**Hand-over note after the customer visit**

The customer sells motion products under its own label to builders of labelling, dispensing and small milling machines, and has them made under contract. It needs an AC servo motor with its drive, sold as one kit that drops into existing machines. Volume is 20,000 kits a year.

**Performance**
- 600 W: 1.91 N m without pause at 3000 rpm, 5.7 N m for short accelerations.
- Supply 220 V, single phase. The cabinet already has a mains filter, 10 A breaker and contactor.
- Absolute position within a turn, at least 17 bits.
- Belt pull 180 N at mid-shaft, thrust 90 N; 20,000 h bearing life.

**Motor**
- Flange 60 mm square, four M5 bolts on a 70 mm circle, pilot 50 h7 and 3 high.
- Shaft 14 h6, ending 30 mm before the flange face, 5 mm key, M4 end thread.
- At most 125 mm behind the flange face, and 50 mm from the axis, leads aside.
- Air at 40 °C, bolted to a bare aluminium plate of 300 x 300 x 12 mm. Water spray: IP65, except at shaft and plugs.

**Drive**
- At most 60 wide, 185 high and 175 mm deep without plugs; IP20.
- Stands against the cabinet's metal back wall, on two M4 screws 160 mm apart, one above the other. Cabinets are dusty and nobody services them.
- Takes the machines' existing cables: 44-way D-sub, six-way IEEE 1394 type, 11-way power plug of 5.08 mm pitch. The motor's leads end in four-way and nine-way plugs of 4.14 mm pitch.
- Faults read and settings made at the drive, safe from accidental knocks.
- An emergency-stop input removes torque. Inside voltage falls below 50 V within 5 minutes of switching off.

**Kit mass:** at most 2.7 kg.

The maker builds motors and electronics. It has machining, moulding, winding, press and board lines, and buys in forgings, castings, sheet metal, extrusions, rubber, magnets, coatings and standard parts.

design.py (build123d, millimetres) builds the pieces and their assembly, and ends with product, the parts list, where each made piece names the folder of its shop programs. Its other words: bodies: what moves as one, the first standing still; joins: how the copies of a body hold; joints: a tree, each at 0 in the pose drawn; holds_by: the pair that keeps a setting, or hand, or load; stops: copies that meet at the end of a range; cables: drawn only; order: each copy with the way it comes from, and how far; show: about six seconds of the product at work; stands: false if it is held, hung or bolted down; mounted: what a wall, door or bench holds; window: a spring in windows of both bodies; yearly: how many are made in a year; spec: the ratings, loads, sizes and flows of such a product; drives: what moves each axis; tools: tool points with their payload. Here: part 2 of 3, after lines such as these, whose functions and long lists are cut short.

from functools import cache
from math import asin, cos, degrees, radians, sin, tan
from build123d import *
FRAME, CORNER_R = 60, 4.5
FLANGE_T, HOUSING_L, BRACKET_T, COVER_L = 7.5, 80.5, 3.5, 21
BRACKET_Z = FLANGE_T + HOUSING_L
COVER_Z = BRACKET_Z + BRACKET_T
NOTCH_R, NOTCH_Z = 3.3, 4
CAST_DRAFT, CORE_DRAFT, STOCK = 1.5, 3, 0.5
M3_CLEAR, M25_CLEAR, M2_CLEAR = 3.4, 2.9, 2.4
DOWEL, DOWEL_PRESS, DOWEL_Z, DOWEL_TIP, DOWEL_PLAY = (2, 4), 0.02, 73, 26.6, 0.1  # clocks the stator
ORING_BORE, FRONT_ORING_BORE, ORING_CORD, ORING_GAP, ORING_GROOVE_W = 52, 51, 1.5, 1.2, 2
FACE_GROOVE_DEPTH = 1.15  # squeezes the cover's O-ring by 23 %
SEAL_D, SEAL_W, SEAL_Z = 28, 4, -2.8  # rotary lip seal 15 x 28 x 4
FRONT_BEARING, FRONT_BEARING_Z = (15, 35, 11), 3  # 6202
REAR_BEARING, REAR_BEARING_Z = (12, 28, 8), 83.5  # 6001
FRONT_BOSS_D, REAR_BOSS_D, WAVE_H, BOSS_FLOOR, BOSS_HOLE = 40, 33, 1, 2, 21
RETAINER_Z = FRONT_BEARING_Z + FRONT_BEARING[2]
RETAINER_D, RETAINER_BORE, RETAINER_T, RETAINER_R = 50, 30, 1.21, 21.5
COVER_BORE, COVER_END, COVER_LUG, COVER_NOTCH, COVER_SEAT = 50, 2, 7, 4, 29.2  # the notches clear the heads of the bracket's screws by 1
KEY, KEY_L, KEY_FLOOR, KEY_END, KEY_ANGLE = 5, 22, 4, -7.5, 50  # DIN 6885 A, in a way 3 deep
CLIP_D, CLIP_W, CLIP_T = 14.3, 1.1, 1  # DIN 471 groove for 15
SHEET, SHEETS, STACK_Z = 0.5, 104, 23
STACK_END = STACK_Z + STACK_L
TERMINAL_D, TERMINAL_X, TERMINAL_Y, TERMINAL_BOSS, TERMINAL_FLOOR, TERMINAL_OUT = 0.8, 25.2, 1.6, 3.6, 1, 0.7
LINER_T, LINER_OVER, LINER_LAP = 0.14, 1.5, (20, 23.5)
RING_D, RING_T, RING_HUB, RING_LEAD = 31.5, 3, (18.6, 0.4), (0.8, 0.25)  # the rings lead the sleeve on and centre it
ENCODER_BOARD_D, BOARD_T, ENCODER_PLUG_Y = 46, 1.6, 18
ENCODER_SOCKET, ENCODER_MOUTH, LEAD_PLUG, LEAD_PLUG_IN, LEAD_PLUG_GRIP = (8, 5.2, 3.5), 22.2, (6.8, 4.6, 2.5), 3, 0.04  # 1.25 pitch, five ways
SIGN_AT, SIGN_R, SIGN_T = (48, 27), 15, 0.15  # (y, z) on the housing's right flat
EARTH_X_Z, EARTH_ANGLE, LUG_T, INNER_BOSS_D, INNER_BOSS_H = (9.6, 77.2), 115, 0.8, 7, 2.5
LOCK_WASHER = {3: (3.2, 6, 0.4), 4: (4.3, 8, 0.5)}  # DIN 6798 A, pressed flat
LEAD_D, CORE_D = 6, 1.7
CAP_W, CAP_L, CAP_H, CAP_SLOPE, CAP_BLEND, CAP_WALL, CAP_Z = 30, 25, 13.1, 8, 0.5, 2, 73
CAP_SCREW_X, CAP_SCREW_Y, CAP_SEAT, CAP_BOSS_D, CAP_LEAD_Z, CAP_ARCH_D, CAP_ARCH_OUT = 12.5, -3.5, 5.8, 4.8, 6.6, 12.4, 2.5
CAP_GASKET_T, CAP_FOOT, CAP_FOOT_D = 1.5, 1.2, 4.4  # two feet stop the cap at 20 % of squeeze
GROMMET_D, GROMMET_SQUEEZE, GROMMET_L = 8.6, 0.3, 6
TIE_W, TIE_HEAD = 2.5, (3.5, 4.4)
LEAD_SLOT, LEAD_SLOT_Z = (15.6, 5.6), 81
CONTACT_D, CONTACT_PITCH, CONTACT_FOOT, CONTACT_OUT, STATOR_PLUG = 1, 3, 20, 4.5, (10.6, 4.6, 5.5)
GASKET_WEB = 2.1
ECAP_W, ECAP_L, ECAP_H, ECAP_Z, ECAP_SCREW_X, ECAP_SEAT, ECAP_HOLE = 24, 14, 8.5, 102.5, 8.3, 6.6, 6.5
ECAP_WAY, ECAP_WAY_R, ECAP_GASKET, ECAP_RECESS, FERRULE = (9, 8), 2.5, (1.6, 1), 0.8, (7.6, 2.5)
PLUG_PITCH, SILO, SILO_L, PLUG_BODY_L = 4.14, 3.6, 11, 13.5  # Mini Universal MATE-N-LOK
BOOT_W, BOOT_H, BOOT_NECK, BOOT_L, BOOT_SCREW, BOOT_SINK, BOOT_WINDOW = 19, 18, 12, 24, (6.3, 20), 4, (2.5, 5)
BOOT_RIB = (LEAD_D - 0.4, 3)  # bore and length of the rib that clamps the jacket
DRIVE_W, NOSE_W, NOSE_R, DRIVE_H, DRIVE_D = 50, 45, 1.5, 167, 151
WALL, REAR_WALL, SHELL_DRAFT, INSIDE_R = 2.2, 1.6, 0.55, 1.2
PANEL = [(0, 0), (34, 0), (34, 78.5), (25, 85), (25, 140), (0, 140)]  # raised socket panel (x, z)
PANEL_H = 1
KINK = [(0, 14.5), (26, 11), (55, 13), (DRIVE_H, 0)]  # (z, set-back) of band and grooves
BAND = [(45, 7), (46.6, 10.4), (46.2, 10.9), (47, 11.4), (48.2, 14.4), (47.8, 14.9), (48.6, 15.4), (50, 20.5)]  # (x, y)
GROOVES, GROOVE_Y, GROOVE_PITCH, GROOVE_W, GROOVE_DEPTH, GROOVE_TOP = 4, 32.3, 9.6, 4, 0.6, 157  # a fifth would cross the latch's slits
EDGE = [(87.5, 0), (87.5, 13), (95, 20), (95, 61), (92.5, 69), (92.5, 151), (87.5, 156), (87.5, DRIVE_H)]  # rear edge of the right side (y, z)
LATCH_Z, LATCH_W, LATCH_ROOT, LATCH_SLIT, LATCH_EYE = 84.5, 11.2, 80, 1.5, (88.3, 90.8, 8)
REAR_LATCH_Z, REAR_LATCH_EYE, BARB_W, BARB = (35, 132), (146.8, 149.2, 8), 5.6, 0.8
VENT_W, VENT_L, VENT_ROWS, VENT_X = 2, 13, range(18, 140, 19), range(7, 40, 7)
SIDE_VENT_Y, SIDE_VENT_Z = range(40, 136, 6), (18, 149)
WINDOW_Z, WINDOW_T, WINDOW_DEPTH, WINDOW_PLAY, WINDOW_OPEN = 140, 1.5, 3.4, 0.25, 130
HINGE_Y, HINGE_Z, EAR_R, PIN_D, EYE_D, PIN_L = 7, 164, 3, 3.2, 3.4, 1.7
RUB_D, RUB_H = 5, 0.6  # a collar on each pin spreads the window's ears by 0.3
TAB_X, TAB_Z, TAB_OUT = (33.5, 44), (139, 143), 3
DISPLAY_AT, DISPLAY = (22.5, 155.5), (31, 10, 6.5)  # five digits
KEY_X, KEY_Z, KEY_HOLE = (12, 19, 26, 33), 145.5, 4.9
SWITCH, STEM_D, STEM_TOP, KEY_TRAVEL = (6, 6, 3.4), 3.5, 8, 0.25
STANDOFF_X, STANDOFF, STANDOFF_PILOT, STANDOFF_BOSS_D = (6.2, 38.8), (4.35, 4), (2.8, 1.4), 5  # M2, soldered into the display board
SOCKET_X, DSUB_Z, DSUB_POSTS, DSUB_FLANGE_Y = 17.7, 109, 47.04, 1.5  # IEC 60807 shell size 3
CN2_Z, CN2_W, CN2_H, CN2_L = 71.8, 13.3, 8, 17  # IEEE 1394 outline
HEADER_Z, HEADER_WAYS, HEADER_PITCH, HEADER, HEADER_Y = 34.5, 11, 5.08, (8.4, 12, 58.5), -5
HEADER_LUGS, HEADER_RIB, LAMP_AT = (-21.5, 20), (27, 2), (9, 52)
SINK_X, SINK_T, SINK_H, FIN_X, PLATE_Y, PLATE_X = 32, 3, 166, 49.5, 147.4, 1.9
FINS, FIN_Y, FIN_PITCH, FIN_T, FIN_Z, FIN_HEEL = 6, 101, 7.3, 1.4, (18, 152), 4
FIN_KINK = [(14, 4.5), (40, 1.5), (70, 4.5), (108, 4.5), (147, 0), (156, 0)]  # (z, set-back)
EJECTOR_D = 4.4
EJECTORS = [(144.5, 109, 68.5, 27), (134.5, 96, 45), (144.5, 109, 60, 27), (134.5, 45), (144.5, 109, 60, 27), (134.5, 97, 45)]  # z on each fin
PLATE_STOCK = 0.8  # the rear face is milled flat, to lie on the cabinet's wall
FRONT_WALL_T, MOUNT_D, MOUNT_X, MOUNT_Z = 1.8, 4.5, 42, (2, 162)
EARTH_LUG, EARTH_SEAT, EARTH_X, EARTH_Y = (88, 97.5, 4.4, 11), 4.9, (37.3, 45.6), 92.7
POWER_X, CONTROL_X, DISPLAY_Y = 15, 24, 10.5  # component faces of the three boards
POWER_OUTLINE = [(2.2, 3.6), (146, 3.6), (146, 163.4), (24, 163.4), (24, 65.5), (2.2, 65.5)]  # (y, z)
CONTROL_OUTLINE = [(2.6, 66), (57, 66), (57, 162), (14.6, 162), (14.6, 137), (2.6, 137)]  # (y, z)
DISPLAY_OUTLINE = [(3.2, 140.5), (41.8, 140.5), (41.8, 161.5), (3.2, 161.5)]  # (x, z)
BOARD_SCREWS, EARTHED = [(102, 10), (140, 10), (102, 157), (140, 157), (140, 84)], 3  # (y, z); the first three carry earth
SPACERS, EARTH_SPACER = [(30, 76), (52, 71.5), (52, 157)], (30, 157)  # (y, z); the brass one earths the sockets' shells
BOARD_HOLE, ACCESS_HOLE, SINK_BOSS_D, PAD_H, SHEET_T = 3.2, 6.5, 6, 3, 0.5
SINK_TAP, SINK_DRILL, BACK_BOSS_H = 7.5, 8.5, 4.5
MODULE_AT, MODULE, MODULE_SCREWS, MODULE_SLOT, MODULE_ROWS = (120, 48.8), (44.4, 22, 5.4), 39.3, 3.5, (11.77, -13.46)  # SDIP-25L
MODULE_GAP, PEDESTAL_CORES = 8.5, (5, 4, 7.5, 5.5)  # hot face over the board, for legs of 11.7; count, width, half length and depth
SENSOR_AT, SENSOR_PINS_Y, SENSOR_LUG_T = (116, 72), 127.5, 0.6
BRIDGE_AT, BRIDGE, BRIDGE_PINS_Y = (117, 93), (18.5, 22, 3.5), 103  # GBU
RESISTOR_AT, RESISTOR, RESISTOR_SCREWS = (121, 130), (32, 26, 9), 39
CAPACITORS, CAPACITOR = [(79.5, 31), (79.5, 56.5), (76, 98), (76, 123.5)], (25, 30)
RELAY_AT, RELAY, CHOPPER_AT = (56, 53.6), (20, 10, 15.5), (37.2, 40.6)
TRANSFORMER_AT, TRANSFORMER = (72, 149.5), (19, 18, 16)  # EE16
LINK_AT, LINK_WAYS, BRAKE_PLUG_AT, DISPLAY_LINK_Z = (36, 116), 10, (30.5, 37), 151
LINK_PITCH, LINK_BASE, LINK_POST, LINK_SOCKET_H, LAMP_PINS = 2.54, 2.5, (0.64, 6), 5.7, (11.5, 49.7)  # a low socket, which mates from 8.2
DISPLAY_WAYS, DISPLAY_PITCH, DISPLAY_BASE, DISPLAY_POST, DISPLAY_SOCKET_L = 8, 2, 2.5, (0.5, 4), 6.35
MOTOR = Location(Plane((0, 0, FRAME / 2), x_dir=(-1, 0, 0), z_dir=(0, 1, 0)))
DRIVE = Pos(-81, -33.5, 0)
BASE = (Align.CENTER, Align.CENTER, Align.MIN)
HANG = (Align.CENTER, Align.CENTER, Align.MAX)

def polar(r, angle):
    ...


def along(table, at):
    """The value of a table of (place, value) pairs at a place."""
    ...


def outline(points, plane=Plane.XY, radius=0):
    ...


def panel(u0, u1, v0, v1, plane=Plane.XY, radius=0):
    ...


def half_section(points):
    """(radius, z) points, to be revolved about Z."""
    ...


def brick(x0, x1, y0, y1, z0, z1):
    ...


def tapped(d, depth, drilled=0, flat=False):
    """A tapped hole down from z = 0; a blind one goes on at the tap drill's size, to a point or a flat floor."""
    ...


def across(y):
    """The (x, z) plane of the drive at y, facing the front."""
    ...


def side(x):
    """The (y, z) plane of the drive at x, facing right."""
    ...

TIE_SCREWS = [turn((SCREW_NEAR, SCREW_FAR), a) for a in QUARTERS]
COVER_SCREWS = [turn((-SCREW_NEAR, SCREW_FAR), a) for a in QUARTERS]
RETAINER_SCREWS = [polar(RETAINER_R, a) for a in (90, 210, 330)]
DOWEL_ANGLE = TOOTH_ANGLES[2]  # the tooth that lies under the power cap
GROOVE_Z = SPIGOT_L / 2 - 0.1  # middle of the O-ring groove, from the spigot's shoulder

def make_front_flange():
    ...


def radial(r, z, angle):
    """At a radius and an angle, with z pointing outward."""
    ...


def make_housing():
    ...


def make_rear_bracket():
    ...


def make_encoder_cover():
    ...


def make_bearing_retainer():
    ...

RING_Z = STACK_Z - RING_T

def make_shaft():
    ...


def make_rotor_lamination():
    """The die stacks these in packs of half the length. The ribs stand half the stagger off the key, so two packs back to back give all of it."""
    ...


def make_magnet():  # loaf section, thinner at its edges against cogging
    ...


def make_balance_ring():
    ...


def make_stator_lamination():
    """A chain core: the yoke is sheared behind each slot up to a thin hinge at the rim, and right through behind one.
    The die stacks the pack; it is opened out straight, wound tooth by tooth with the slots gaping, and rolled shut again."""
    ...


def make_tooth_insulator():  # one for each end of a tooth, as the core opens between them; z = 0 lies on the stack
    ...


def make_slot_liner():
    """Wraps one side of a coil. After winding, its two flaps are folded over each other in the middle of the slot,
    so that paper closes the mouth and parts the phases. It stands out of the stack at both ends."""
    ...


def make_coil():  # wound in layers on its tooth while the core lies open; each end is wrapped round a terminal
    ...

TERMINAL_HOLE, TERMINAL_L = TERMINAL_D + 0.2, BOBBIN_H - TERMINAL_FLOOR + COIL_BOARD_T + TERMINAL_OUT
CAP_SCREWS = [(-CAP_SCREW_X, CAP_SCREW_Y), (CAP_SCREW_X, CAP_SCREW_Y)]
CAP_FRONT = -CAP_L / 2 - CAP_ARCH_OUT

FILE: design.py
def make_cap_gasket():
    with BuildPart() as part:
        with BuildSketch():
            RectangleRounded(CAP_W, CAP_L, 2.5)
            # one window, narrow between the screws and wide round the socket and the earth screw
            neck, wide, end, step = CAP_SCREW_X - 5.5, CAP_W / 2 - GASKET_WEB, CAP_L / 2 - GASKET_WEB + 0.1, CAP_SCREW_Y + 4.1
            half = [(neck, -end), (neck, step - 2), (neck + 2, step), (wide, step), (wide, end)]
            add(outline(half + [(-x, y) for x, y in half[::-1]], radius=0.8), mode=Mode.SUBTRACT)
            with Locations(*[(x * 1.3, y) for x, y in CAP_SCREWS]):
                SlotCenterToCenter(0.6 * CAP_SCREW_X, CAP_FOOT_D + 0.3, mode=Mode.SUBTRACT)
        extrude(amount=CAP_GASKET_T)
    return part.part


ECAP_SCREWS = [(-ECAP_SCREW_X, 0), (ECAP_SCREW_X, 0)]


def way_outline(more):
    with BuildSketch() as sketch:
        RectangleRounded(*(size + 2 * more for size in ECAP_WAY), ECAP_WAY_R + more)
    return sketch.sketch


def make_encoder_gasket():
    with BuildPart() as part:
        extrude(way_outline(ECAP_GASKET[0]), ECAP_GASKET[1])
        extrude(way_outline(0), ECAP_GASKET[1], mode=Mode.SUBTRACT)
    return part.part


def make_encoder_socket():  # x and y as the motor's; z = 0 is the board's face
    (wide, deep, high), plug_w, plug_h = ENCODER_SOCKET, LEAD_PLUG[0], LEAD_PLUG[2] - LEAD_PLUG_GRIP
    with BuildPart() as part:
        add(brick(-wide / 2, wide / 2, ENCODER_MOUTH - deep, ENCODER_MOUTH, -high, 0))
        add(brick(-plug_w / 2, plug_w / 2, ENCODER_MOUTH - LEAD_PLUG_IN, ENCODER_MOUTH, -(high + plug_h) / 2, -(high - plug_h) / 2), mode=Mode.SUBTRACT)
    return part.part


def make_encoder_lead_plug():  # polarised
    (wide, long, high), middle, nose = LEAD_PLUG, -ENCODER_SOCKET[2] / 2, ENCODER_MOUTH - LEAD_PLUG_IN
    with BuildPart() as part:
        add(brick(-wide / 2, wide / 2, nose, nose + long, middle - high / 2, middle + high / 2))
        add(brick(-ENCODER_SOCKET[0] / 2, ENCODER_SOCKET[0] / 2, nose + long - 1, nose + long, middle - high / 2, middle + high / 2))
    return part.part


def make_encoder_cap():
    with BuildPart() as part:
        extrude(panel(-ECAP_W / 2, ECAP_W / 2, -ECAP_L / 2, ECAP_L / 2, radius=1.8), ECAP_H, taper=CAP_SLOPE)
        fillet(part.edges().group_by(Axis.Z)[-1], CAP_BLEND)
        # the top falls toward the front
        extrude(outline([(-ECAP_L / 2, ECAP_H - 2.6), (-3.2, ECAP_H), (-ECAP_L / 2, ECAP_H)], Plane.YZ), ECAP_W / 2, both=True, mode=Mode.SUBTRACT)
        with BuildSketch(Plane.XY.offset(ECAP_SEAT)):
            with Locations(*[(x * 1.3, y) for x, y in ECAP_SCREWS]):
                SlotCenterToCenter(0.6 * ECAP_SCREW_X, 5.2)
        extrude(amount=ECAP_H - ECAP_SEAT, taper=-1, mode=Mode.SUBTRACT)
        # a recess for the gasket, a seat that squeezes the grommet round the lead, and core-outs
        extrude(way_outline(ECAP_GASKET[0] + 0.1), ECAP_RECESS, mode=Mode.SUBTRACT)
        with Locations((0, 0, ECAP_RECESS)):
            Cone(GROMMET_D / 2 + 0.05, GROMMET_D / 2 - 0.1, GROMMET_L, align=BASE, mode=Mode.SUBTRACT)
        Hole(ECAP_HOLE / 2)
        with Locations(*ECAP_SCREWS):
            Cone(M25_CLEAR / 2 + 0.1, M25_CLEAR / 2, ECAP_SEAT, align=BASE, mode=Mode.SUBTRACT)
        with BuildSketch():
            with GridLocations(17, 8.4, 2, 2):
                SlotOverall(3.2, 1.8)
        extrude(amount=4.5, taper=2, mode=Mode.SUBTRACT)
    return part.part


def make_grommet():
    with BuildPart() as part:
        Cylinder(GROMMET_D / 2 + GROMMET_SQUEEZE, GROMMET_L, align=BASE)
        Hole(LEAD_D / 2)
    return part.part


def make_lead_tie():  # its head bears on the cap's wall when the lead is pulled
    high, wide = TIE_HEAD
    with BuildPart() as part:
        Cylinder(LEAD_D / 2 + 1, TIE_W)
        with Locations((LEAD_D / 2 + 0.3 + high / 2, 0, 0)):
            Box(high, wide, wide)
        Cylinder(LEAD_D / 2, TIE_W, mode=Mode.SUBTRACT)
    return part.part


def make_plug(rows):
    """Square plug, nose at y = 0, with its thumb latch on top."""
    half = rows * PLUG_PITCH / 2 + 0.75
    with BuildPart() as part:
        add(brick(-half, half, SILO_L, SILO_L + PLUG_BODY_L, -half, half))
        with BuildSketch(Plane.XZ):
            with GridLocations(PLUG_PITCH, PLUG_PITCH, rows, rows):
                RectangleRounded(SILO, SILO, 0.4)
        extrude(amount=-SILO_L)
        with BuildSketch(Plane.XZ):
            with GridLocations(PLUG_PITCH, PLUG_PITCH, rows, rows):
                Circle(1.25)
        extrude(amount=-SILO_L + 2, mode=Mode.SUBTRACT)
        extrude(outline([(y, half + z) for y, z in ((3, 1.6), (5, 0.3), (7, 0.3), (7, 1.7), (11.5, 1.7), (11.5, 0), (13.5, 0), (13.5, 1.7),
                                                    (21, 1.7), (21, 3.6), (19.5, 3), (3, 3))], Plane.YZ), 2, both=True)
        for x in (-half, half - 1):
            add(brick(x, x + 1, SILO_L + 3, SILO_L + PLUG_BODY_L, half, half + 1.2))
        add(brick(-half - 1, half + 1, SILO_L + PLUG_BODY_L - 1.3, SILO_L + PLUG_BODY_L, -half, half))
    return part.part


def make_boot_half():
    """Half of the nine-way plug's strain relief; y = 0 at the plug's rear face."""
    half = 3 * PLUG_PITCH / 2 + 0.75
    with BuildPart() as part:
        extrude(outline([(-2.5, 0), (BOOT_L - 2, 0), (BOOT_L - 2, BOOT_NECK / 2), (13, BOOT_NECK / 2), (5, BOOT_H / 2 - 0.4), (-1.5, BOOT_H / 2), (-2.5, BOOT_H / 2 - 0.6)], Plane.YZ), BOOT_W / 2, both=True)
        add(brick(-half, half, -3, 0, 0, half + 1.2), mode=Mode.SUBTRACT)
        add(brick(-half - 1, half + 1, -1.3, 0, 0, half), mode=Mode.SUBTRACT)
        extrude(outline([(0, 0), (13, 0), (13, 4), (5, half - 0.6), (0, half - 0.6)], Plane.YZ), half - 0.6, both=True, mode=Mode.SUBTRACT)
        add(brick(-2, 2, *BOOT_WINDOW, 0, BOOT_H), mode=Mode.SUBTRACT)
        with Locations(Rot(-90, 0, 0)):
            Cylinder(LEAD_D / 2 + 0.5, BOOT_L, align=BASE, mode=Mode.SUBTRACT)
        # between the screws a rib clamps the jacket
        with Locations((0, BOOT_SCREW[1] - 2, 0)):
            Box(LEAD_D + 2, BOOT_RIB[1], LEAD_D / 2 + 1, align=BASE)
            Cylinder(BOOT_RIB[0] / 2, BOOT_RIB[1], rotation=(90, 0, 0), mode=Mode.SUBTRACT)
        with Locations((BOOT_SCREW[0], BOOT_SCREW[1] - 2, BOOT_NECK / 2)):
            CounterBoreHole(1.2, 2.3, BOOT_SINK)
        with Locations((-BOOT_SCREW[0], BOOT_SCREW[1] - 2, BOOT_NECK / 2)):
            Hole(0.85)
    return part.part


# ---------------------------------------------------------------- drive: shell and window
def kinked(points):
    """A section (x, y), carried up the drive along the kinked line of its side."""
    with BuildPart() as part:
        for (z0, s0), (z1, s1) in zip(KINK, KINK[1:]):
            way = Vector(0, s1 - s0, z1 - z0)
            extrude(outline([(x, y + s0) for x, y in points], Plane.XY.offset(z0)), way.length, dir=way.normalized())
    return part.part


def inner_x(y):
    """The inside of the left wall, which thickens toward the front by its draft."""
    return REAR_WALL + (DRIVE_D - y) * tan(radians(SHELL_DRAFT))


RECESS_Y = WINDOW_DEPTH + WINDOW_PLAY
RAIL_L, RAIL_H = (34, 46), 2.2
BAND_INSIDE = [(36, 6.1), (41.4, 6.1), (DRIVE_W - REAR_WALL, 23)]  # (x, y)


def nose_room(front):
    """The core over the nose's width, from the rear to y = front. It steps back behind the window, and is rounded wherever two walls meet."""
    with BuildPart() as part:
        extrude(panel(REAR_WALL, NOSE_W - REAR_WALL, REAR_WALL, DRIVE_H - REAR_WALL, across(DRIVE_D)), DRIVE_D - front, taper=SHELL_DRAFT)
        extrude(outline([(0, WINDOW_Z - WALL - 0.3), (RECESS_Y + WALL, WINDOW_Z - WALL - 0.1), (RECESS_Y + WALL, DRIVE_H), (0, DRIVE_H)], side(0)), DRIVE_W, mode=Mode.SUBTRACT)
        step = part.edges().filter_by(Axis.X).sort_by_distance((NOSE_W / 2, RECESS_Y + WALL, WINDOW_Z - WALL))[0]
        fillet(part.edges().filter_by_position(Axis.Y, 0, DRIVE_D - 1) - [step], INSIDE_R)
    return part.part


@cache
def shell_room():
    """All that the core forms inside the shell."""
    with BuildPart() as behind_panel:
        extrude(outline([(x - 0.7, z) for x, z in PANEL], across(WALL + INSIDE_R)), PANEL_H + INSIDE_R)
        add(nose_room(WALL - PANEL_H), mode=Mode.INTERSECT)
    with BuildPart() as part:
        extrude(panel(REAR_WALL, DRIVE_W - REAR_WALL, REAR_WALL, DRIVE_H - REAR_WALL, across(DRIVE_D)), DRIVE_D - WALL, taper=SHELL_DRAFT)
        add(kinked([(BAND_INSIDE[0][0], 170), *BAND_INSIDE, (55, 40), (55, 170)]), mode=Mode.INTERSECT)
        ends = part.faces().filter_by(lambda face: abs(face.normal_at().Z) > 0.99)
        fillet(ends.edges().filter_by(lambda edge: edge.center().X > BAND_INSIDE[0][0] + 1 and edge.center().Y < DRIVE_D - 1), INSIDE_R)
        add(nose_room(WALL))
        add(behind_panel.part)
        # rails that guide the power board
        for length, z, way in ((RAIL_L[0], 0, 1), (RAIL_L[1], DRIVE_H, -1)):
            for x in (POWER_X - BOARD_T - 1.7, POWER_X + 0.1):
                z0, z1 = sorted((z, z + way * (inner_x(0) + RAIL_H)))
                extrude(panel(x, x + 1.6, z0, z1, across(0)), -length, taper=SHELL_DRAFT, mode=Mode.SUBTRACT)
        # two bosses, to which the display board is screwed
        with Locations(*[Pos(x, DISPLAY_Y - STANDOFF[1], KEY_Z) * Rot(90, 0, 0) for x in STANDOFF_X]):
            Cone(STANDOFF_BOSS_D / 2, STANDOFF_BOSS_D / 2 + 0.1, WALL, align=BASE, mode=Mode.SUBTRACT)
    return part.part


def socket_openings():
    x0 = POWER_X - 0.3
    with BuildSketch(across(WALL)) as sketch:
        with Locations((SOCKET_X, DSUB_Z)):
            RectangleRounded(10.6, 42, 1.5)
            SlotCenterToCenter(DSUB_POSTS, 7.4, rotation=90)
        with Locations((SOCKET_X + 0.7, CN2_Z)):
            Rectangle(16.8, 9.8)
            Rectangle(22.4, 5.2)
        with Locations((x0 + (HEADER[0] + 0.6) / 2, HEADER_Z)):
            Rectangle(HEADER[0] + 0.6, HEADER[2] + 0.6)
            with Locations((-2, 0)):
                Rectangle(HEADER[0] + 0.6, HEADER_RIB[0] + 0.6)
            with Locations(*[(1.6, z) for z in HEADER_LUGS]):
                Rectangle(HEADER[0] + 0.6, 5.6)
        with Locations(LAMP_AT):
            Circle(1.7)
    return sketch.sketch


def end_vents(z):
    with BuildSketch(Plane.XY.offset(z)) as sketch:
        for y in VENT_ROWS:
            for x in VENT_X:
                on_rail = abs(x - POWER_X) < 4 and y - VENT_L / 2 < max(RAIL_L)
                if not on_rail and (x < SINK_X - 3 or y + VENT_L / 2 < EDGE[0][0] - 3):
                    with Locations((x, y)):
                        Rectangle(VENT_W, VENT_L)
    return sketch.sketch


def make_shell():
    eye0, eye1, eye_w = LATCH_EYE
    with BuildPart() as part:
        add(brick(0, NOSE_W, 0, DRIVE_D, 0, DRIVE_H))
        fillet(part.edges().filter_by(Axis.Z).group_by(Axis.Y)[0].sort_by(Axis.X)[-1], NOSE_R)
        extrude(outline(PANEL, across(0)), PANEL_H)
        # the stepped band and four grooves of the right side
        add(kinked([(NOSE_W - 1, BAND[0][1]), *BAND, (DRIVE_W, 110), (NOSE_W - 1, 110)]))
        with BuildSketch(side(DRIVE_W)):
            for k in range(GROOVES):
                line = [(GROOVE_Y + k * GROOVE_PITCH + along(KINK, z), z) for z in (*[z for z, _ in KINK[:-1]], GROOVE_TOP)]
                add(outline([(y + GROOVE_W / 2, z) for y, z in line] + [(y - GROOVE_W / 2, z) for y, z in line[::-1]]))
                with Locations(line[-1]):
                    Circle(GROOVE_W / 2)
        extrude(amount=-GROOVE_DEPTH, mode=Mode.SUBTRACT)
        # room for the heat sink and its rear plate
        extrude(outline([*EDGE, (160, DRIVE_H), (160, 0)], side(SINK_X - 0.3)), DRIVE_W, mode=Mode.SUBTRACT)
        add(brick(REAR_WALL, DRIVE_W, PLATE_Y - 0.3, DRIVE_D, 0, DRIVE_H), mode=Mode.SUBTRACT)
        # recess, ear pockets and hinge pins of the window
        extrude(outline([(-PANEL_H, WINDOW_Z - 0.35), (RECESS_Y, WINDOW_Z - 0.2), (RECESS_Y, DRIVE_H), (-PANEL_H, DRIVE_H)], side(0)), DRIVE_W, mode=Mode.SUBTRACT)
        back, floor = HINGE_Y + EAR_R + WINDOW_PLAY, HINGE_Z - EAR_R - 0.6
        pocket = [(0, floor), (back, floor), (back, HINGE_Z - 1.2), (back + 3.5, DRIVE_H), (0, DRIVE_H)]  # slants for the open window's cheek
        for x, way in ((WINDOW_T + WINDOW_PLAY, -1), (NOSE_W - WINDOW_T - WINDOW_PLAY, 1)):
            extrude(outline(pocket, side(x)), 7 * way, mode=Mode.SUBTRACT)
            with Locations(Pos(x, HINGE_Y, HINGE_Z) * Rot(0, 90 * way, 0)):
                Cylinder(RUB_D / 2, RUB_H, align=BASE)
                Cylinder(PIN_D / 2, PIN_L - 0.3, align=BASE)
                with Locations((0, 0, PIN_L - 0.3)):
                    Cone(PIN_D / 2, PIN_D / 2 - 0.3, 0.3, align=BASE)
        add(shell_room(), mode=Mode.SUBTRACT)
        extrude(socket_openings(), WALL + PANEL_H, mode=Mode.SUBTRACT)
        # openings for display and keys
        with BuildSketch(across(RECESS_Y + WALL)):
            with Locations(DISPLAY_AT):
                Rectangle(DISPLAY[0] + 0.8, DISPLAY[1] + 0.8)
            with Locations(*[(x, KEY_Z) for x in KEY_X]):
                Circle(KEY_HOLE / 2)
        extrude(amount=WALL, mode=Mode.SUBTRACT)
        with Locations(*[Pos(x, RECESS_Y, KEY_Z) * Rot(-90, 0, 0) for x in STANDOFF_X]):
            Cylinder(M2_CLEAR / 2, DISPLAY_Y - RECESS_Y, align=BASE, mode=Mode.SUBTRACT)
        # side latch: a tongue between two slits, with an eye
        with BuildSketch(side(DRIVE_W)):
            with Locations(*[(LATCH_ROOT + 10, LATCH_Z + way * (LATCH_W + LATCH_SLIT) / 2) for way in (-1, 1)]):
                SlotOverall(20, LATCH_SLIT)
            add(panel(eye0, eye1, LATCH_Z - eye_w / 2, LATCH_Z + eye_w / 2))
        extrude(amount=-3, mode=Mode.SUBTRACT)
        # vents and the left wall's two latch eyes
        extrude(end_vents(0), 3, mode=Mode.SUBTRACT)
        extrude(end_vents(DRIVE_H), -3, mode=Mode.SUBTRACT)
        with BuildSketch(side(0)):
            with Locations(*[(y, z) for y in SIDE_VENT_Y for z in SIDE_VENT_Z]):
                Rectangle(VENT_W, VENT_L)
            for z in REAR_LATCH_Z:
                add(panel(*REAR_LATCH_EYE[:2], z - REAR_LATCH_EYE[2] / 2, z + REAR_LATCH_EYE[2] / 2))
        extrude(amount=3, mode=Mode.SUBTRACT)
    return part.part


def make_window():
    front, depth = -PANEL_H, HINGE_Y + EAR_R + PANEL_H
    with BuildPart() as part:
        extrude(panel(0, NOSE_W, WINDOW_Z, DRIVE_H, across(front)), -depth, taper=SHELL_DRAFT)
        extrude(panel(WINDOW_T - 0.1, NOSE_W - WINDOW_T + 0.1, WINDOW_Z - 1, DRIVE_H + 1, across(front + depth)), depth - WINDOW_T, taper=SHELL_DRAFT, mode=Mode.SUBTRACT)
        # cheeks, and ears round the hinge
        with BuildSketch(side(0)):
            add(outline([(WINDOW_DEPTH, WINDOW_Z - 1), (12, WINDOW_Z - 1), (12, DRIVE_H), (HINGE_Y, DRIVE_H), (HINGE_Y, HINGE_Z - EAR_R + 0.1), (WINDOW_DEPTH, HINGE_Z - EAR_R)]))
            with Locations((HINGE_Y, HINGE_Z)):
                Circle(EAR_R - 0.1, mode=Mode.SUBTRACT)
        extrude(amount=NOSE_W, mode=Mode.SUBTRACT)
        with Locations(Pos(0, HINGE_Y, HINGE_Z) * Rot(0, 90, 0)):
            Cylinder(EYE_D / 2, NOSE_W, align=BASE, mode=Mode.SUBTRACT)
        extrude(panel(*TAB_X, *TAB_Z, across(front)), TAB_OUT, taper=3)
    return part.part


# ---------------------------------------------------------------- drive: heat sink
MODULE_HOLES = [(MODULE_AT[0] + way * MODULE_SCREWS / 2, MODULE_AT[1]) for way in (-1, 1)]
RESISTOR_HOLES = [(RESISTOR_AT[0] + way * RESISTOR_SCREWS / 2, RESISTOR_AT[1]) for way in (-1, 1)]
PAD_X, MODULE_X = SINK_X - PAD_H, POWER_X + MODULE_GAP
PADS = [(MODULE_X, MODULE_AT, (46, 21)), (PAD_X, SENSOR_AT, (9, 9)), (PAD_X, BRIDGE_AT, (19, 22)), (PAD_X, RESISTOR_AT, (47, 26))]  # face, centre and size
LOW_PAD_HOLES = [SENSOR_AT, BRIDGE_AT, *RESISTOR_HOLES]
PAD_HOLES = [(MODULE_X, *p) for p in MODULE_HOLES] + [(PAD_X, *p) for p in LOW_PAD_HOLES]
WALL_LINE = [(y + 0.8, z) for y, z in EDGE[1:-1]] + [(EDGE[-1][0] + 0.8, SINK_H)]


def fin_y(k, z):
    return FIN_Y + k * FIN_PITCH + along(FIN_KINK, z)


@cache
def pedestal_cores():
    """Between the fins the die reaches on into the module's pedestal, so that it is no thicker than the other pads."""
    count, wide, half, deep = PEDESTAL_CORES
    with BuildPart() as part:
        for k in range(count):
            ends = [(fin_y(k + 0.5, z), z) for z in (MODULE_AT[1] - half, MODULE_AT[1] + half)]
            points = [(y - wide / 2, z) for y, z in ends] + [(y + wide / 2, z) for y, z in ends[::-1]]
            extrude(outline(points, side(SINK_X + SINK_T), 1), -deep, taper=CORE_DRAFT)
        bosses = [*MODULE_HOLES, *[(fin_y(k, z), z) for k in range(FINS) for z in EJECTORS[k]]]
        with Locations(*[Pos(SINK_X + SINK_T, y, z) * Rot(0, -90, 0) for y, z in bosses]):
            Cone(SINK_BOSS_D / 2, SINK_BOSS_D / 2 + 0.2, deep, align=BASE, mode=Mode.SUBTRACT)
    return part.part


@cache
def sink_casting():
    root, lean = SINK_X + SINK_T, tan(radians(CAST_DRAFT))
    grow = (FIN_X - root) * lean
    y0, y1, z0, z1 = EARTH_LUG
    with BuildPart() as part:
        # base wall and rear plate
        extrude(outline([(y1, 0.4), (y1, z1), (y0, z1), *[(y - grow, z) for y, z in WALL_LINE[:-1]], (WALL_LINE[-1][0] - grow, SINK_H - 0.4), (PLATE_Y + 1, SINK_H - 0.4), (PLATE_Y + 1, 0.4)], side(SINK_X)), SINK_T)
        for x in (DRIVE_W, PLATE_X):
            extrude(panel(PLATE_Y, DRIVE_D + PLATE_STOCK, 0, SINK_H, side(SINK_X)), x - SINK_X, taper=1.1)
        # front wall, behind the shell's edge
        line = [(y0 + 0.4, z1 - 1), *WALL_LINE[:-1], (WALL_LINE[-1][0], SINK_H - 1)]
        loft([outline([(y - g, z) for y, z in line[:-1]] + [(line[-1][0] - g, line[-1][1] + g), (line[-1][0] + FRONT_WALL_T + g, line[-1][1] + g)]
                      + [(y + FRONT_WALL_T + g, z) for y, z in line[-2::-1]], side(x)) for x, g in ((root, grow), (FIN_X, 0))])
        # fins, with the bosses on which the ejector pins push
        for k in range(FINS):
            tips = [(fin_y(k, z), z) for z, _ in FIN_KINK]
            loft([outline([(y - t, z) for y, z in tips] + [(y + t, z) for y, z in tips[::-1]], side(x)) for x, t in ((root, FIN_T / 2 + grow), (FIN_X, FIN_T / 2))])
            with Locations(*[Pos(root, fin_y(k, z), z) * Rot(0, 90, 0) for z in EJECTORS[k]]):
                Cone(EJECTOR_D / 2 + grow, EJECTOR_D / 2, FIN_X - root, align=BASE)
        for z, way in zip(FIN_Z, (-1, 1)):
            heel = [(root, z + way * FIN_HEEL), (root + 3, z + way * (FIN_HEEL - 0.3)), (root + 4.5, z + way * 0.5), (FIN_X, z), (DRIVE_W, z), (DRIVE_W, z + way * 5), (root, z + way * 5)]
            extrude(outline(heel, across(FIN_Y - 1.5)), FIN_Y - 1.5 - PLATE_Y + 1, mode=Mode.SUBTRACT)
        # earth lug, latch post and barbs
        extrude(panel(y0, y1, z0, z1, side(SINK_X)), FIN_X - SINK_X, taper=1)
        inside = DRIVE_W - inner_x(LATCH_EYE[1])
        extrude(panel(LATCH_EYE[0] - 0.3, EDGE[4][0] + 1.5, LATCH_Z - BARB_W / 2 - 0.4, LATCH_Z + BARB_W / 2 + 0.4, side(SINK_X)), inside - 0.2 - SINK_X, taper=CAST_DRAFT)
        barb = [(inside - 0.2, LATCH_EYE[0] + 0.1), (inside + BARB, LATCH_EYE[1] - 0.6), (inside + BARB, LATCH_EYE[1] - 0.1), (inside - 0.2, LATCH_EYE[1] - 0.1)]
        extrude(outline(barb, Plane.XY.offset(LATCH_Z)), BARB_W / 2 - 0.1, both=True)
        barb = [(PLATE_X, PLATE_Y + 0.6), (REAR_WALL - BARB, REAR_LATCH_EYE[1] - 0.4), (REAR_WALL - BARB, REAR_LATCH_EYE[1] - 0.1), (PLATE_X, REAR_LATCH_EYE[1] - 0.1)]
        for z in REAR_LATCH_Z:
            extrude(outline(barb, Plane.XY.offset(z)), BARB_W / 2, both=True)
        # pads for the hot parts and bosses for the power board
        for x, (y, z), (length, width) in PADS:
            extrude(panel(y - length / 2, y + length / 2, z - width / 2, z + width / 2, side(SINK_X), 2), x - SINK_X - STOCK, taper=CORE_DRAFT)
        add(pedestal_cores(), mode=Mode.SUBTRACT)
        with Locations(*[Pos(SINK_X, y, z) * Rot(0, -90, 0) for y, z in BOARD_SCREWS]):
            Cone(SINK_BOSS_D / 2 + 0.45, SINK_BOSS_D / 2, SINK_X - POWER_X + STOCK, align=BASE)
        with Locations(*[Pos(root, y, z) * Rot(0, 90, 0) for y, z in LOW_PAD_HOLES]):
            Cone(SINK_BOSS_D / 2 + 0.2, SINK_BOSS_D / 2, BACK_BOSS_H, align=BASE)
    return part.part


def make_heat_sink():
    with BuildPart() as part:
        add(sink_casting())
        # milled pads and boss ends, with their threads
        for x, (y, z), (length, width) in PADS:
            extrude(panel(y - length / 2, y + length / 2, z - width / 2, z + width / 2, side(x)), -1, mode=Mode.SUBTRACT)
        with Locations(*[Pos(POWER_X, y, z) * Rot(0, -90, 0) for y, z in BOARD_SCREWS]):
            Cylinder(SINK_BOSS_D / 2 + 1, 1, align=BASE, mode=Mode.SUBTRACT)
            add(tapped(3, SINK_TAP, SINK_DRILL), mode=Mode.SUBTRACT)
        with Locations(*[Pos(p) * Rot(0, -90, 0) for p in PAD_HOLES]):
            add(tapped(3, SINK_TAP, SINK_DRILL), mode=Mode.SUBTRACT)
        add(brick(SINK_X, DRIVE_W, EARTH_LUG[0] - 1, EARTH_LUG[1] - 0.3, 0, EARTH_SEAT), mode=Mode.SUBTRACT)
        with Locations(*[Pos(x, EARTH_Y, EARTH_SEAT) * Rot(180, 0, 0) for x in EARTH_X]):
            add(tapped(4, EARTH_LUG[3] - EARTH_SEAT), mode=Mode.SUBTRACT)
        # mounting face, for M4: a hole above, and below a slot that is set down on a started screw
        add(brick(0, DRIVE_W, DRIVE_D, DRIVE_D + PLATE_STOCK, 0, SINK_H), mode=Mode.SUBTRACT)
        with BuildSketch(across(DRIVE_D)):
            with Locations((MOUNT_X, MOUNT_Z[1])):
                Circle(MOUNT_D / 2)
            with Locations((MOUNT_X, 0)):
                SlotCenterToCenter(2 * MOUNT_Z[0], MOUNT_D, rotation=90)
        extrude(amount=DRIVE_D - PLATE_Y, mode=Mode.SUBTRACT)
    return part.part


def make_insulating_sheet():  # (y, z) of the drive
    with BuildPart() as part:
        with BuildSketch():
            add(panel(93, PLATE_Y, 17, 150, radius=2))
            for _, centre, (length, width) in PADS:
                with Locations(centre):
                    RectangleRounded(length + 0.4, width + 0.4, 1.5, mode=Mode.SUBTRACT)
            with Locations(BOARD_SCREWS[-1]):
                Circle(SINK_BOSS_D / 2 + 0.8, mode=Mode.SUBTRACT)
        extrude(amount=SHEET_T)
    return part.part


# ---------------------------------------------------------------- drive: boards
def bare_board(points, holes):
    with BuildPart() as part:
        extrude(outline(points, radius=1), BOARD_T)
        for x, y, d in holes:
            with Locations((x, y, BOARD_T)):
                Hole(d / 2)
    return part.part


MODULE_PINS = [(x - 20.85, MODULE_ROWS[0]) for x in (0, 2.35, 5.95, 8.3, 10.65, 14.25, 16.6, 20.2, 22.55, 24.9, 28.5, 30.85, 34.45, 36.8, 39.15, 41.5)] + [
    (x - 20.85, MODULE_ROWS[1]) for x in (41.45, 36.75, 32.05, 27.35, 20.85, 14.35, 9.65, 4.95, 0.25)]  # SDIP-25L
# holes for the thick leads of capacitors, module, bridge and brake transistor
LEAD_HOLES = [*[(y + way * 5, z, 2) for y, z in CAPACITORS for way in (-1, 1)], *[(MODULE_AT[0] + y, MODULE_AT[1] + z, 1.5) for y, z in MODULE_PINS[16:]],
              *[(BRIDGE_PINS_Y, BRIDGE_AT[1] + HEADER_PITCH * (k - 1.5), 1.5) for k in range(4)], *[(CHOPPER_AT[0], CHOPPER_AT[1] - 5.45 * k, 1.5) for k in range(3)]]
POWER_HOLES = LEAD_HOLES + [(*p, BOARD_HOLE) for p in (*BOARD_SCREWS, *SPACERS, EARTH_SPACER)] + [(*p, ACCESS_HOLE) for p in (*MODULE_HOLES, BRIDGE_AT, SENSOR_AT)]
CONTROL_POINTS = [(-y, z) for y, z in CONTROL_OUTLINE]  # its parts face left
DSUB_LEGS = [(-7.5, DSUB_Z + way * DSUB_POSTS / 2) for way in (-1, 1)]
CONTROL_HOLES = [(-y, z, BOARD_HOLE) for y, z in (*SPACERS, EARTH_SPACER)] + [(*p, BOARD_HOLE) for p in DSUB_LEGS]


def make_power_board():
    return bare_board(POWER_OUTLINE, POWER_HOLES)


def make_control_board():
    return bare_board(CONTROL_POINTS, CONTROL_HOLES)


def make_display_board():
    return bare_board(DISPLAY_OUTLINE, [(x, KEY_Z, STANDOFF_PILOT[0] + 0.2) for x in STANDOFF_X])


# ---------------------------------------------------------------- bought parts
def ring(bore, outside, width):
    with BuildPart() as part:
        Cylinder(outside / 2, width, align=BASE)
        Hole(bore / 2)
    return part.part


def block(length, width, height):
    with BuildPart() as part:
        Box(length, width, height, align=BASE)
        fillet(part.edges().filter_by(Axis.Z), min(length, width) / 12)
    return part.part


def seal_places(width):
    return [(0, 0, z) for z in (0.5, width - 1.1)]

def make_inner_ring(bore, outside, width):  # grooved for the lips of the seals
    land = bore + 0.32 * (outside - bore)
    with BuildPart() as part:
        add(ring(bore, land, width))
        with Locations(*seal_places(width)):
            add(ring(land - 1, land, 0.6), mode=Mode.SUBTRACT)
    return part.part


def make_outer_ring(bore, outside, width):  # with its seals
    land = bore + 0.32 * (outside - bore)
    with BuildPart() as part:
        add(ring(land + 0.5, outside, width))
        chamfer(part.edges().filter_by(GeomType.CIRCLE).sort_by(SortBy.RADIUS)[-2:], 0.3)
        with Locations(*[(x, y, z + 0.03) for x, y, z in seal_places(width)]):
            add(ring(land - 0.9, land + 0.5, 0.54))
    return part.part


def make_cap_screw(d, length):  # ISO 4762
    head, key = {2: (3.8, 1.5), 3: (5.5, 2.5)}[d]
    with BuildPart() as part:
        revolve(half_section([(0, -length), (0.38 * d, -length), (d / 2, 0.12 * d - length), (d / 2, 0), (head / 2, 0), (head / 2, 0.9 * d), (head / 2 - 0.25, d), (0, d)]), Axis.Z)
        with BuildSketch(Plane.XY.offset(d)):
            RegularPolygon(key / 2, 6, major_radius=False)
        extrude(amount=-0.55 * d, mode=Mode.SUBTRACT)
    return part.part


def make_pan_screw(d, length):  # ISO 7045 and ISO 7049
    head, high = {2: (4, 1.6), 2.2: (4.2, 1.8), 2.5: (5, 2.1), 3: (5.6, 2.4), 4: (8, 3.1)}[d]
    with BuildPart() as part:
        revolve(half_section([(0, -length), (0.38 * d, -length), (d / 2, 0.12 * d - length), (d / 2, 0), (head / 2, 0), (head / 2, 0.45 * high), (0.3 * head, high), (0, high)]), Axis.Z)
        with BuildSketch(Plane.XY.offset(high)):
            Rectangle(0.5 * head, 0.2 * d)
            Rectangle(0.2 * d, 0.5 * head)
        extrude(amount=-0.6 * high, mode=Mode.SUBTRACT)
    return part.part


def make_button_screw():  # ISO 7380 M2.5 x 6
    with BuildPart() as part:
        revolve(half_section([(0, -6), (0.95, -6), (1.25, -5.7), (1.25, 0), (2.35, 0), (2.35, 0.2), (2.15, 0.55), (0.95, 1.4), (0, 1.4)]), Axis.Z)
        with BuildSketch(Plane.XY.offset(1.4)):
            RegularPolygon(0.75, 6, major_radius=False)
        extrude(amount=-1, mode=Mode.SUBTRACT)
    return part.part


def make_nut():  # ISO 4032 M3
    with BuildPart() as part:
        with BuildSketch():
            RegularPolygon(2.75, 6, major_radius=False)
            Circle(1.5, mode=Mode.SUBTRACT)
        extrude(amount=2.4)
    return part.part


def make_set_screw():  # ISO 4026 M3 x 4
    with BuildPart() as part:
        revolve(half_section([(0, -4), (1.15, -4), (1.5, -3.64), (1.5, 0), (0, 0)]), Axis.Z)
        with BuildSketch():
            RegularPolygon(0.75, 6, major_radius=False)
        extrude(amount=-1.56, mode=Mode.SUBTRACT)
    return part.part


def make_key():
    with BuildPart() as part:
        with BuildSketch():
            SlotOverall(KEY_L, KEY + 0.01, rotation=90)
        extrude(amount=KEY)
        with Locations((0, 0, KEY)):
            Hole(1.5)  # M3 jacking thread
    return part.part


def make_lip_seal():
    r0, r1 = FRONT_BEARING[0] / 2, SEAL_D / 2 + 0.05
    with BuildPart() as part:
        revolve(half_section([(r0, 0.6), (r0 + 1.6, 0.2), (r0 + 2.2, 0.6), (r0 + 2.6, 2.2), (r1 - 2, 2.2), (r1 - 1.4, 0), (r1, 0), (r1, SEAL_W), (r0 + 1.5, SEAL_W), (r0, 2.2)]), Axis.Z)
    return part.part


def make_o_ring(bore):
    with BuildPart() as part:
        Torus((bore + ORING_CORD) / 2, ORING_CORD / 2)
    return part.part


def make_pin(d, length, lead):
    with BuildPart() as part:
        Cylinder(d / 2, length, align=BASE)
        chamfer(part.edges().filter_by(GeomType.CIRCLE), lead)
    return part.part


def make_circlip():  # DIN 471 15 x 1
    with BuildPart() as part:
        with BuildSketch():
            with Locations((0, -0.4)):
                Circle(9)
            with Locations((-2.4, 8.6), (2.4, 8.6)):
                Circle(1.9)
                Circle(0.85, mode=Mode.SUBTRACT)
            Circle(CLIP_D / 2, mode=Mode.SUBTRACT)
            Rectangle(1.4, 12, align=(Align.CENTER, Align.MIN), mode=Mode.SUBTRACT)
        extrude(amount=CLIP_T)
    return part.part


def make_ring_lug():
    with BuildPart() as part:
        with BuildSketch():
            Circle(2.8)
            Rectangle(2.6, 7, align=(Align.CENTER, Align.MIN))
            Circle(1.6, mode=Mode.SUBTRACT)
        extrude(amount=LUG_T)
        add(brick(-1.3, 1.3, 4, 7, 0, 2.2))
    return part.part


def make_hot_sign():  # a warning triangle, point up
    with BuildPart() as part:
        extrude(outline([polar(SIGN_R, a) for a in (90, 210, 330)], radius=1.5), SIGN_T)
    return part.part


def d_shape(length, width, plane):
    """A D-sub's outline, long along y, with its wide side toward -x."""
    short = length / 2 - width * tan(radians(10))
    return outline([(-width / 2, -length / 2), (width / 2, -short), (width / 2, short), (-width / 2, length / 2)][::-1], plane, 2)


DSUB_AXIS = CONTROL_X - SOCKET_X


def make_dsub_shell():  # (x, z) about its axis; the flange's face is y = 0
    with BuildPart() as part:
        extrude(panel(-DSUB_AXIS + 0.05, DSUB_AXIS - 0.05, -26.5, 26.5, across(0), 1), -0.9)
        extrude(d_shape(39, 8, across(0).rotated((0, 180, 0))), 5.8)
        extrude(d_shape(38, 7, across(1).rotated((0, 180, 0))), 8, mode=Mode.SUBTRACT)
        with BuildSketch(across(0)):
            with Locations((0, -DSUB_POSTS / 2), (0, DSUB_POSTS / 2)):
                RegularPolygon(2.4, 6, major_radius=False)
                Circle(1.3, mode=Mode.SUBTRACT)
        extrude(amount=5)
    return part.part


def make_dsub_insert():
    with BuildPart() as part:
        add(brick(-DSUB_AXIS + 0.3, DSUB_AXIS, 0.9, 10, -26.5, 26.5))
        extrude(d_shape(38, 7, across(0.9).rotated((0, 180, 0))), 7)
        with BuildSketch(across(-6.1)):
            for x, count, shift in ((2, 15, 0.55), (0, 15, -0.55), (-2, 14, 0.55)):
                with Locations((x, shift)):
                    with GridLocations(1, 2.29, 1, count):
                        Circle(0.6)
        extrude(amount=-4, mode=Mode.SUBTRACT)
    return part.part


def cn2_shape(inset, y):
    w, h = CN2_W - inset, CN2_H / 2 - inset
    return outline([(-inset, -h), (-inset, h), (3 - w, h), (-w, h - 2.2), (-w, 2.2 - h), (3 - w, -h)], across(y))


def make_cn2_shell():  # x = 0 on the board, mouth at y = 0
    with BuildPart() as part:
        extrude(cn2_shape(0, 0), -CN2_L)
        extrude(cn2_shape(0.7, 0), -CN2_L, mode=Mode.SUBTRACT)
    return part.part


def make_cn2_insert():
    with BuildPart() as part:
        extrude(cn2_shape(0.7, 7), 7 - CN2_L)
        add(brick(-10, -3, 1, 7, -0.8, 0.8))
    return part.part


def make_power_header():  # x = 0 on the board, mouth at y = 0
    high, deep, long = HEADER
    with BuildPart() as part:
        add(brick(0, high, 0, deep, -long / 2, long / 2))
        add(brick(-HEADER_RIB[1], 0, 0, 5, -HEADER_RIB[0] / 2, HEADER_RIB[0] / 2))
        for z in HEADER_LUGS:
            add(brick(high, high + 1.6, 0.6, 4.5, z - 2.5, z + 2.5))
        add(brick(0.9, high - 0.9, 0, 8, 0.9 - long / 2, long / 2 - 0.9), mode=Mode.SUBTRACT)
        with BuildSketch(across(8)):
            with Locations((high / 2 - 0.4, 0)):
                with GridLocations(1, HEADER_PITCH, 1, HEADER_WAYS):
                    Rectangle(1, 1)
        extrude(amount=6.5)
    return part.part


def make_charge_lamp():  # LED with a 3 mm light pipe; x = 0 on the board's solder side
    reach = POWER_X - BOARD_T - LAMP_AT[0]
    with BuildPart() as part:
        add(brick(-reach - 2.3, 0, LAMP_PINS[0] - 3, LAMP_PINS[0] + 3, LAMP_PINS[1] - LAMP_AT[1] - 2, 2.3))
        with Locations(Pos(-reach, LAMP_PINS[0], 0) * Rot(90, 0, 0)):
            Cylinder(1.5, LAMP_PINS[0] + 0.5, align=BASE)
        fillet(part.edges().sort_by(Axis.Y)[0], 1.2)
    return part.part


PAD_GAP = PAD_X - POWER_X  # from the power board to the sink's low pads


def make_power_module():  # z = 0 on the board; the hot face is on top
    length, width, thick = MODULE
    with BuildPart() as part:
        add(brick(-length / 2, length / 2, -width / 2, width / 2, MODULE_GAP - thick, MODULE_GAP))
        with BuildSketch():
            with GridLocations(MODULE_SCREWS + 4, 1, 2, 1):
                SlotCenterToCenter(4, MODULE_SLOT)
        extrude(amount=MODULE_GAP, mode=Mode.SUBTRACT)
        for x, y in MODULE_PINS:
            way = 1 if y > 0 else -1
            leg = [(way * width / 2, MODULE_GAP - 3.5), (y + way * 0.3, MODULE_GAP - 3.5), (y + way * 0.3, 0), (y - way * 0.3, 0), (y - way * 0.3, MODULE_GAP - 4.1), (way * width / 2, MODULE_GAP - 4.1)]
            extrude(outline(leg, side(x)), 0.45, both=True)
    return part.part


def make_sink_sensor():  # its lug lies on the sink, and two formed leads go down to the board
    foot = SENSOR_PINS_Y - SENSOR_AT[0]
    with BuildPart() as part:
        with BuildSketch(Plane.XY.offset(PAD_GAP)):
            Circle(3.6)
            Rectangle(9.5, 3.6, align=(Align.MIN, Align.CENTER))
            Circle(1.7, mode=Mode.SUBTRACT)
        extrude(amount=-SENSOR_LUG_T)
        add(brick(4.5, 9.5, -1.8, 1.8, PAD_GAP - 3.6, PAD_GAP))
        leg = [(9.5, PAD_GAP - 2.2), (foot + 0.4, PAD_GAP - 2.2), (foot + 0.4, 0), (foot - 0.4, 0), (foot - 0.4, PAD_GAP - 3), (9.5, PAD_GAP - 3)]
        for way in (-1, 1):
            extrude(outline(leg, across(way * LINK_PITCH / 2)), 0.4, both=True)
    return part.part


def make_bridge():  # lying flat, with its four legs bent down to the board
    length, width, thick = BRIDGE
    foot = BRIDGE_PINS_Y - BRIDGE_AT[0]
    with BuildPart() as part:
        add(brick(-length / 2, length / 2, -width / 2, width / 2, PAD_GAP - thick, PAD_GAP))
        with Locations((0, 0, PAD_GAP)):
            Hole(1.7)
        leg = [(-length / 2, PAD_GAP - 2), (foot - 0.25, PAD_GAP - 2), (foot - 0.25, 0), (foot + 0.25, 0), (foot + 0.25, PAD_GAP - 2.5), (-length / 2, PAD_GAP - 2.5)]
        for k in range(4):
            extrude(outline(leg, across(HEADER_PITCH * (k - 1.5))), 0.6, both=True)
    return part.part


def make_braking_resistor():
    with BuildPart() as part:
        add(block(*RESISTOR))
        add(brick(-RESISTOR_SCREWS / 2 - 3.5, RESISTOR_SCREWS / 2 + 3.5, -5, 5, 0, 1.5))
        with Locations((-RESISTOR_SCREWS / 2, 0, 1.5), (RESISTOR_SCREWS / 2, 0, 1.5)):
            Hole(1.7)
    return part.part


def make_bus_capacitor():
    with BuildPart() as part:
        Cylinder(CAPACITOR[0] / 2, CAPACITOR[1], align=BASE)
        fillet(part.edges().filter_by(GeomType.CIRCLE), 1)
    return part.part


def make_transformer():
    length, width, high = TRANSFORMER
    with BuildPart() as part:
        Box(length, width, 3, align=BASE)
        Box(16, 5, high, align=BASE)
        with Locations((0, 0, 4)):
            add(block(11.5, 12, high - 6.5))
    return part.part


SPACER_L, SPACER_STUD, SPACER_TAP = CONTROL_X - POWER_X, 6, 7.3


def make_spacer():  # stud below and blind thread above
    with BuildPart() as part:
        with BuildSketch():
            RegularPolygon(2.75, 6, major_radius=False)
        extrude(amount=SPACER_L)
        Cylinder(1.5, SPACER_STUD, align=HANG)
        with Locations((0, 0, SPACER_L)):
            Cylinder(1.5, SPACER_TAP, align=HANG, mode=Mode.SUBTRACT)
    return part.part


def make_tact_switch():
    with BuildPart() as part:
        Box(*SWITCH, align=BASE)
        with Locations((0, 0, 2 - KEY_TRAVEL)):
            Cylinder(2.4, 0.8 + KEY_TRAVEL, align=BASE, mode=Mode.SUBTRACT)
            Cylinder(STEM_D / 2 + 0.05, SWITCH[2], align=BASE, mode=Mode.SUBTRACT)
    return part.part


def make_plunger():  # the switch's dome holds it out
    with BuildPart() as part:
        revolve(half_section([(0, 2), (2.35, 2), (2.35, 2.8), (STEM_D / 2, 2.8), (STEM_D / 2, STEM_TOP - 0.3), (STEM_D / 2 - 0.3, STEM_TOP), (0, STEM_TOP)]), Axis.Z)
    return part.part


def posts(columns, rows, pitch, size):
    with BuildSketch() as sketch:
        with GridLocations(pitch, pitch, columns, rows):
            Rectangle(size, size)
    return sketch.sketch


def make_pin_header(columns, rows, pitch, base, post):
    with BuildPart() as part:
        Box(columns * pitch, rows * pitch, base, align=BASE)
        extrude(posts(columns, rows, pitch, post[0]), base + post[1])
    return part.part


def make_pin_socket(columns, rows, pitch, length, post):  # its mouth is at z = 0
    with BuildPart() as part:
        Box(columns * pitch, rows * pitch, length, align=BASE)
        extrude(posts(columns, rows, pitch, post[0]), length - 0.3, mode=Mode.SUBTRACT)
    return part.part


def make_standoff():  # z = 0 on the board
    with BuildPart() as part:
        Cylinder(STANDOFF[0] / 2, STANDOFF[1], align=BASE)
        Cylinder(STANDOFF_PILOT[0] / 2, STANDOFF_PILOT[1], align=HANG)
        Hole(1)
    return part.part


# ---------------------------------------------------------------- places
def axial(z, x=0, y=0, turned=0):
    return MOTOR * Pos(x, y, z) * Rot(0, 0, turned)


def on_top(z, height, x=0):
    """Upright on the motor's top, in the floor's axes."""
    return Pos(x, z, FRAME / 2 + height)


def lying(nose, yaw, pitch, roll):
    return Pos(nose) * Rot(0, 0, -yaw) * Rot(pitch, 0, 0) * Rot(0, -roll, 0)


FLIP = Rot(180, 0, 0)
ROTOR = axial(0, turned=KEY_ANGLE)
CAP = on_top(CAP_Z, FRAME / 2 + CAP_FOOT)
OUTLET = CAP * Pos(0, CAP_FRONT + 0.3, CAP_LEAD_Z) * Rot(-90, 0, 0)
ECAP = on_top(ECAP_Z, COVER_SEAT)
PLUG9 = lying((75.5, -46.5, 6.45), 0, 7, -2)
PLUG4 = lying((94.3, -15.3, 5.96), 23, 26, 188)
BOOT = PLUG9 * Pos(0, SILO_L + PLUG_BODY_L, 0)
POWER = DRIVE * Location(side(POWER_X))  # (y, z, height over the board)
CONTROL = DRIVE * Location(Plane((CONTROL_X, 0, 0), x_dir=(0, -1, 0), z_dir=(-1, 0, 0)))
FACE = DRIVE * Location(across(DISPLAY_Y))
UNDER = Pos(0, 0, -BOARD_T)
MOTOR_EARTH = on_top(EARTH_X_Z[1], FRAME / 2, EARTH_X_Z[0]) * Rot(0, 0, EARTH_ANGLE)
SOCKET = on_top(LEAD_SLOT_Z, FRAME / 2)
PACK = [Pos(0, 0, STACK_Z + (k + 1) * SHEET) * Rot(0, 180, 0) if k < SHEETS / 2 else Pos(0, 0, STACK_Z + k * SHEET) for k in range(SHEETS)]
LINER_ENDS = (Pos(0, 0, STACK_Z - LINER_OVER), Pos(0, 0, STACK_END + LINER_OVER) * FLIP)
LUG = MOTOR_EARTH * Pos(0, 0, LOCK_WASHER[3][2])  # the washer's teeth cut through the paint
BOARD_SEATS = [POWER * UNDER * Pos(*p) * FLIP for p in BOARD_SCREWS]
LINK, DISPLAY_LINK = (2, LINK_WAYS, LINK_PITCH), (1, DISPLAY_WAYS, DISPLAY_PITCH)
DISPLAY_LINK_X = CONTROL_X - DISPLAY_PITCH / 2
DISPLAY_BACK = FACE * UNDER * Pos(DISPLAY_LINK_X, DISPLAY_LINK_Z) * FLIP
EARTH_SPACER_SEAT = POWER * UNDER * Pos(*EARTH_SPACER) * FLIP
MARKERS = [(x * PLUG_PITCH / 2, z * PLUG_PITCH / 2) for x in (-1, 1) for z in (-1, 1)]
EARTH_SCREWS = [DRIVE * Pos(x, EARTH_Y, EARTH_SEAT) * FLIP for x in EARTH_X]

if __name__ == "__main__":
    stator_lamination, rotor_lamination, magnet = make_stator_lamination(), make_rotor_lamination(), make_magnet()
    insulator, liner, coil, balance_ring = make_tooth_insulator(), make_slot_liner(), make_coil(), make_balance_ring()
    o_ring, grommet, boot_half = make_o_ring(ORING_BORE), make_grommet(), make_boot_half()
    terminal, contact = make_pin(TERMINAL_D, TERMINAL_L, 0.15), make_pin(CONTACT_D, FRAME / 2 - CONTACT_FOOT + CONTACT_OUT, 0.25)
    capacitor, spacer, switch, plunger = make_bus_capacitor(), make_spacer(), make_tact_switch(), make_plunger()
    button_screw, nut, washer = make_button_screw(), make_nut(), {d: ring(*size) for d, size in LOCK_WASHER.items()}
    m3x10, m3x16, m2x10 = make_cap_screw(3, 10), make_cap_screw(3, 16), make_cap_screw(2, 10)
    pan = {size: make_pan_screw(*size) for size in ((2, 6), (2.2, 6.5), (2.5, 10), (2.5, 20), (3, 5), (3, 6), (3, 8), (3, 10), (4, 6))}
    assembly = Compound(children=[
        axial(FLANGE_T) * make_housing(),  # Housing-1
        axial(0) * make_front_flange(),  # Front flange-1
        axial(BRACKET_Z) * make_rear_bracket(),  # Rear bracket-1
        axial(COVER_Z) * make_encoder_cover(),  # Encoder cover-1
        *[axial(NOTCH_Z, x, y) * FLIP * m3x10 for x, y in TIE_SCREWS],  # Body screw
        *[axial(COVER_Z, x, y) * m3x10 for x, y in TIE_SCREWS],  # Body screw
        *[axial(COVER_Z + COVER_LUG, x, y) * m3x16 for x, y in COVER_SCREWS],  # Cover screw
        axial(FLANGE_T + GROOVE_Z) * make_o_ring(FRONT_ORING_BORE),  # Front O-ring-1
        *[axial(z) * o_ring for z in (BRACKET_Z - GROOVE_Z, COVER_Z - FACE_GROOVE_DEPTH / 2)],  # O-ring
        MOTOR * radial(DOWEL_TIP, DOWEL_Z, DOWEL_ANGLE) * make_pin(*DOWEL, 0.2),  # Stator dowel-1
        axial(SEAL_Z) * make_lip_seal(),  # Lip seal-1
        axial(FRONT_BEARING_Z) * make_outer_ring(*FRONT_BEARING),  # Front bearing outer ring-1
        axial(FRONT_BEARING_Z) * make_inner_ring(*FRONT_BEARING),  # Front bearing inner ring-1
        axial(REAR_BEARING_Z) * make_outer_ring(*REAR_BEARING),  # Rear bearing outer ring-1
        axial(REAR_BEARING_Z) * make_inner_ring(*REAR_BEARING),  # Rear bearing inner ring-1
        axial(REAR_BEARING_Z + REAR_BEARING[2]) * ring(22, 27.5, WAVE_H),  # Wave washer-1
        axial(RETAINER_Z) * make_bearing_retainer(),  # Bearing retainer-1
        *[axial(RETAINER_Z + RETAINER_T, x, y) * button_screw for x, y in RETAINER_SCREWS],  # Retainer screw
        ROTOR * make_shaft(),  # Shaft-1
        ROTOR * Pos(0, KEY_FLOOR, KEY_END - KEY_L / 2) * Rot(-90, 0, 0) * make_key(),  # Key-1
        ROTOR * Pos(0, 0, FRONT_BEARING_Z - CLIP_T) * make_circlip(),  # Circlip-1
        *[ROTOR * place * balance_ring for place in (Pos(0, 0, RING_Z), Pos(0, 0, STACK_END + RING_T) * FLIP)],  # Balance ring
        *[ROTOR * place * rotor_lamination for place in PACK],  # Rotor lamination
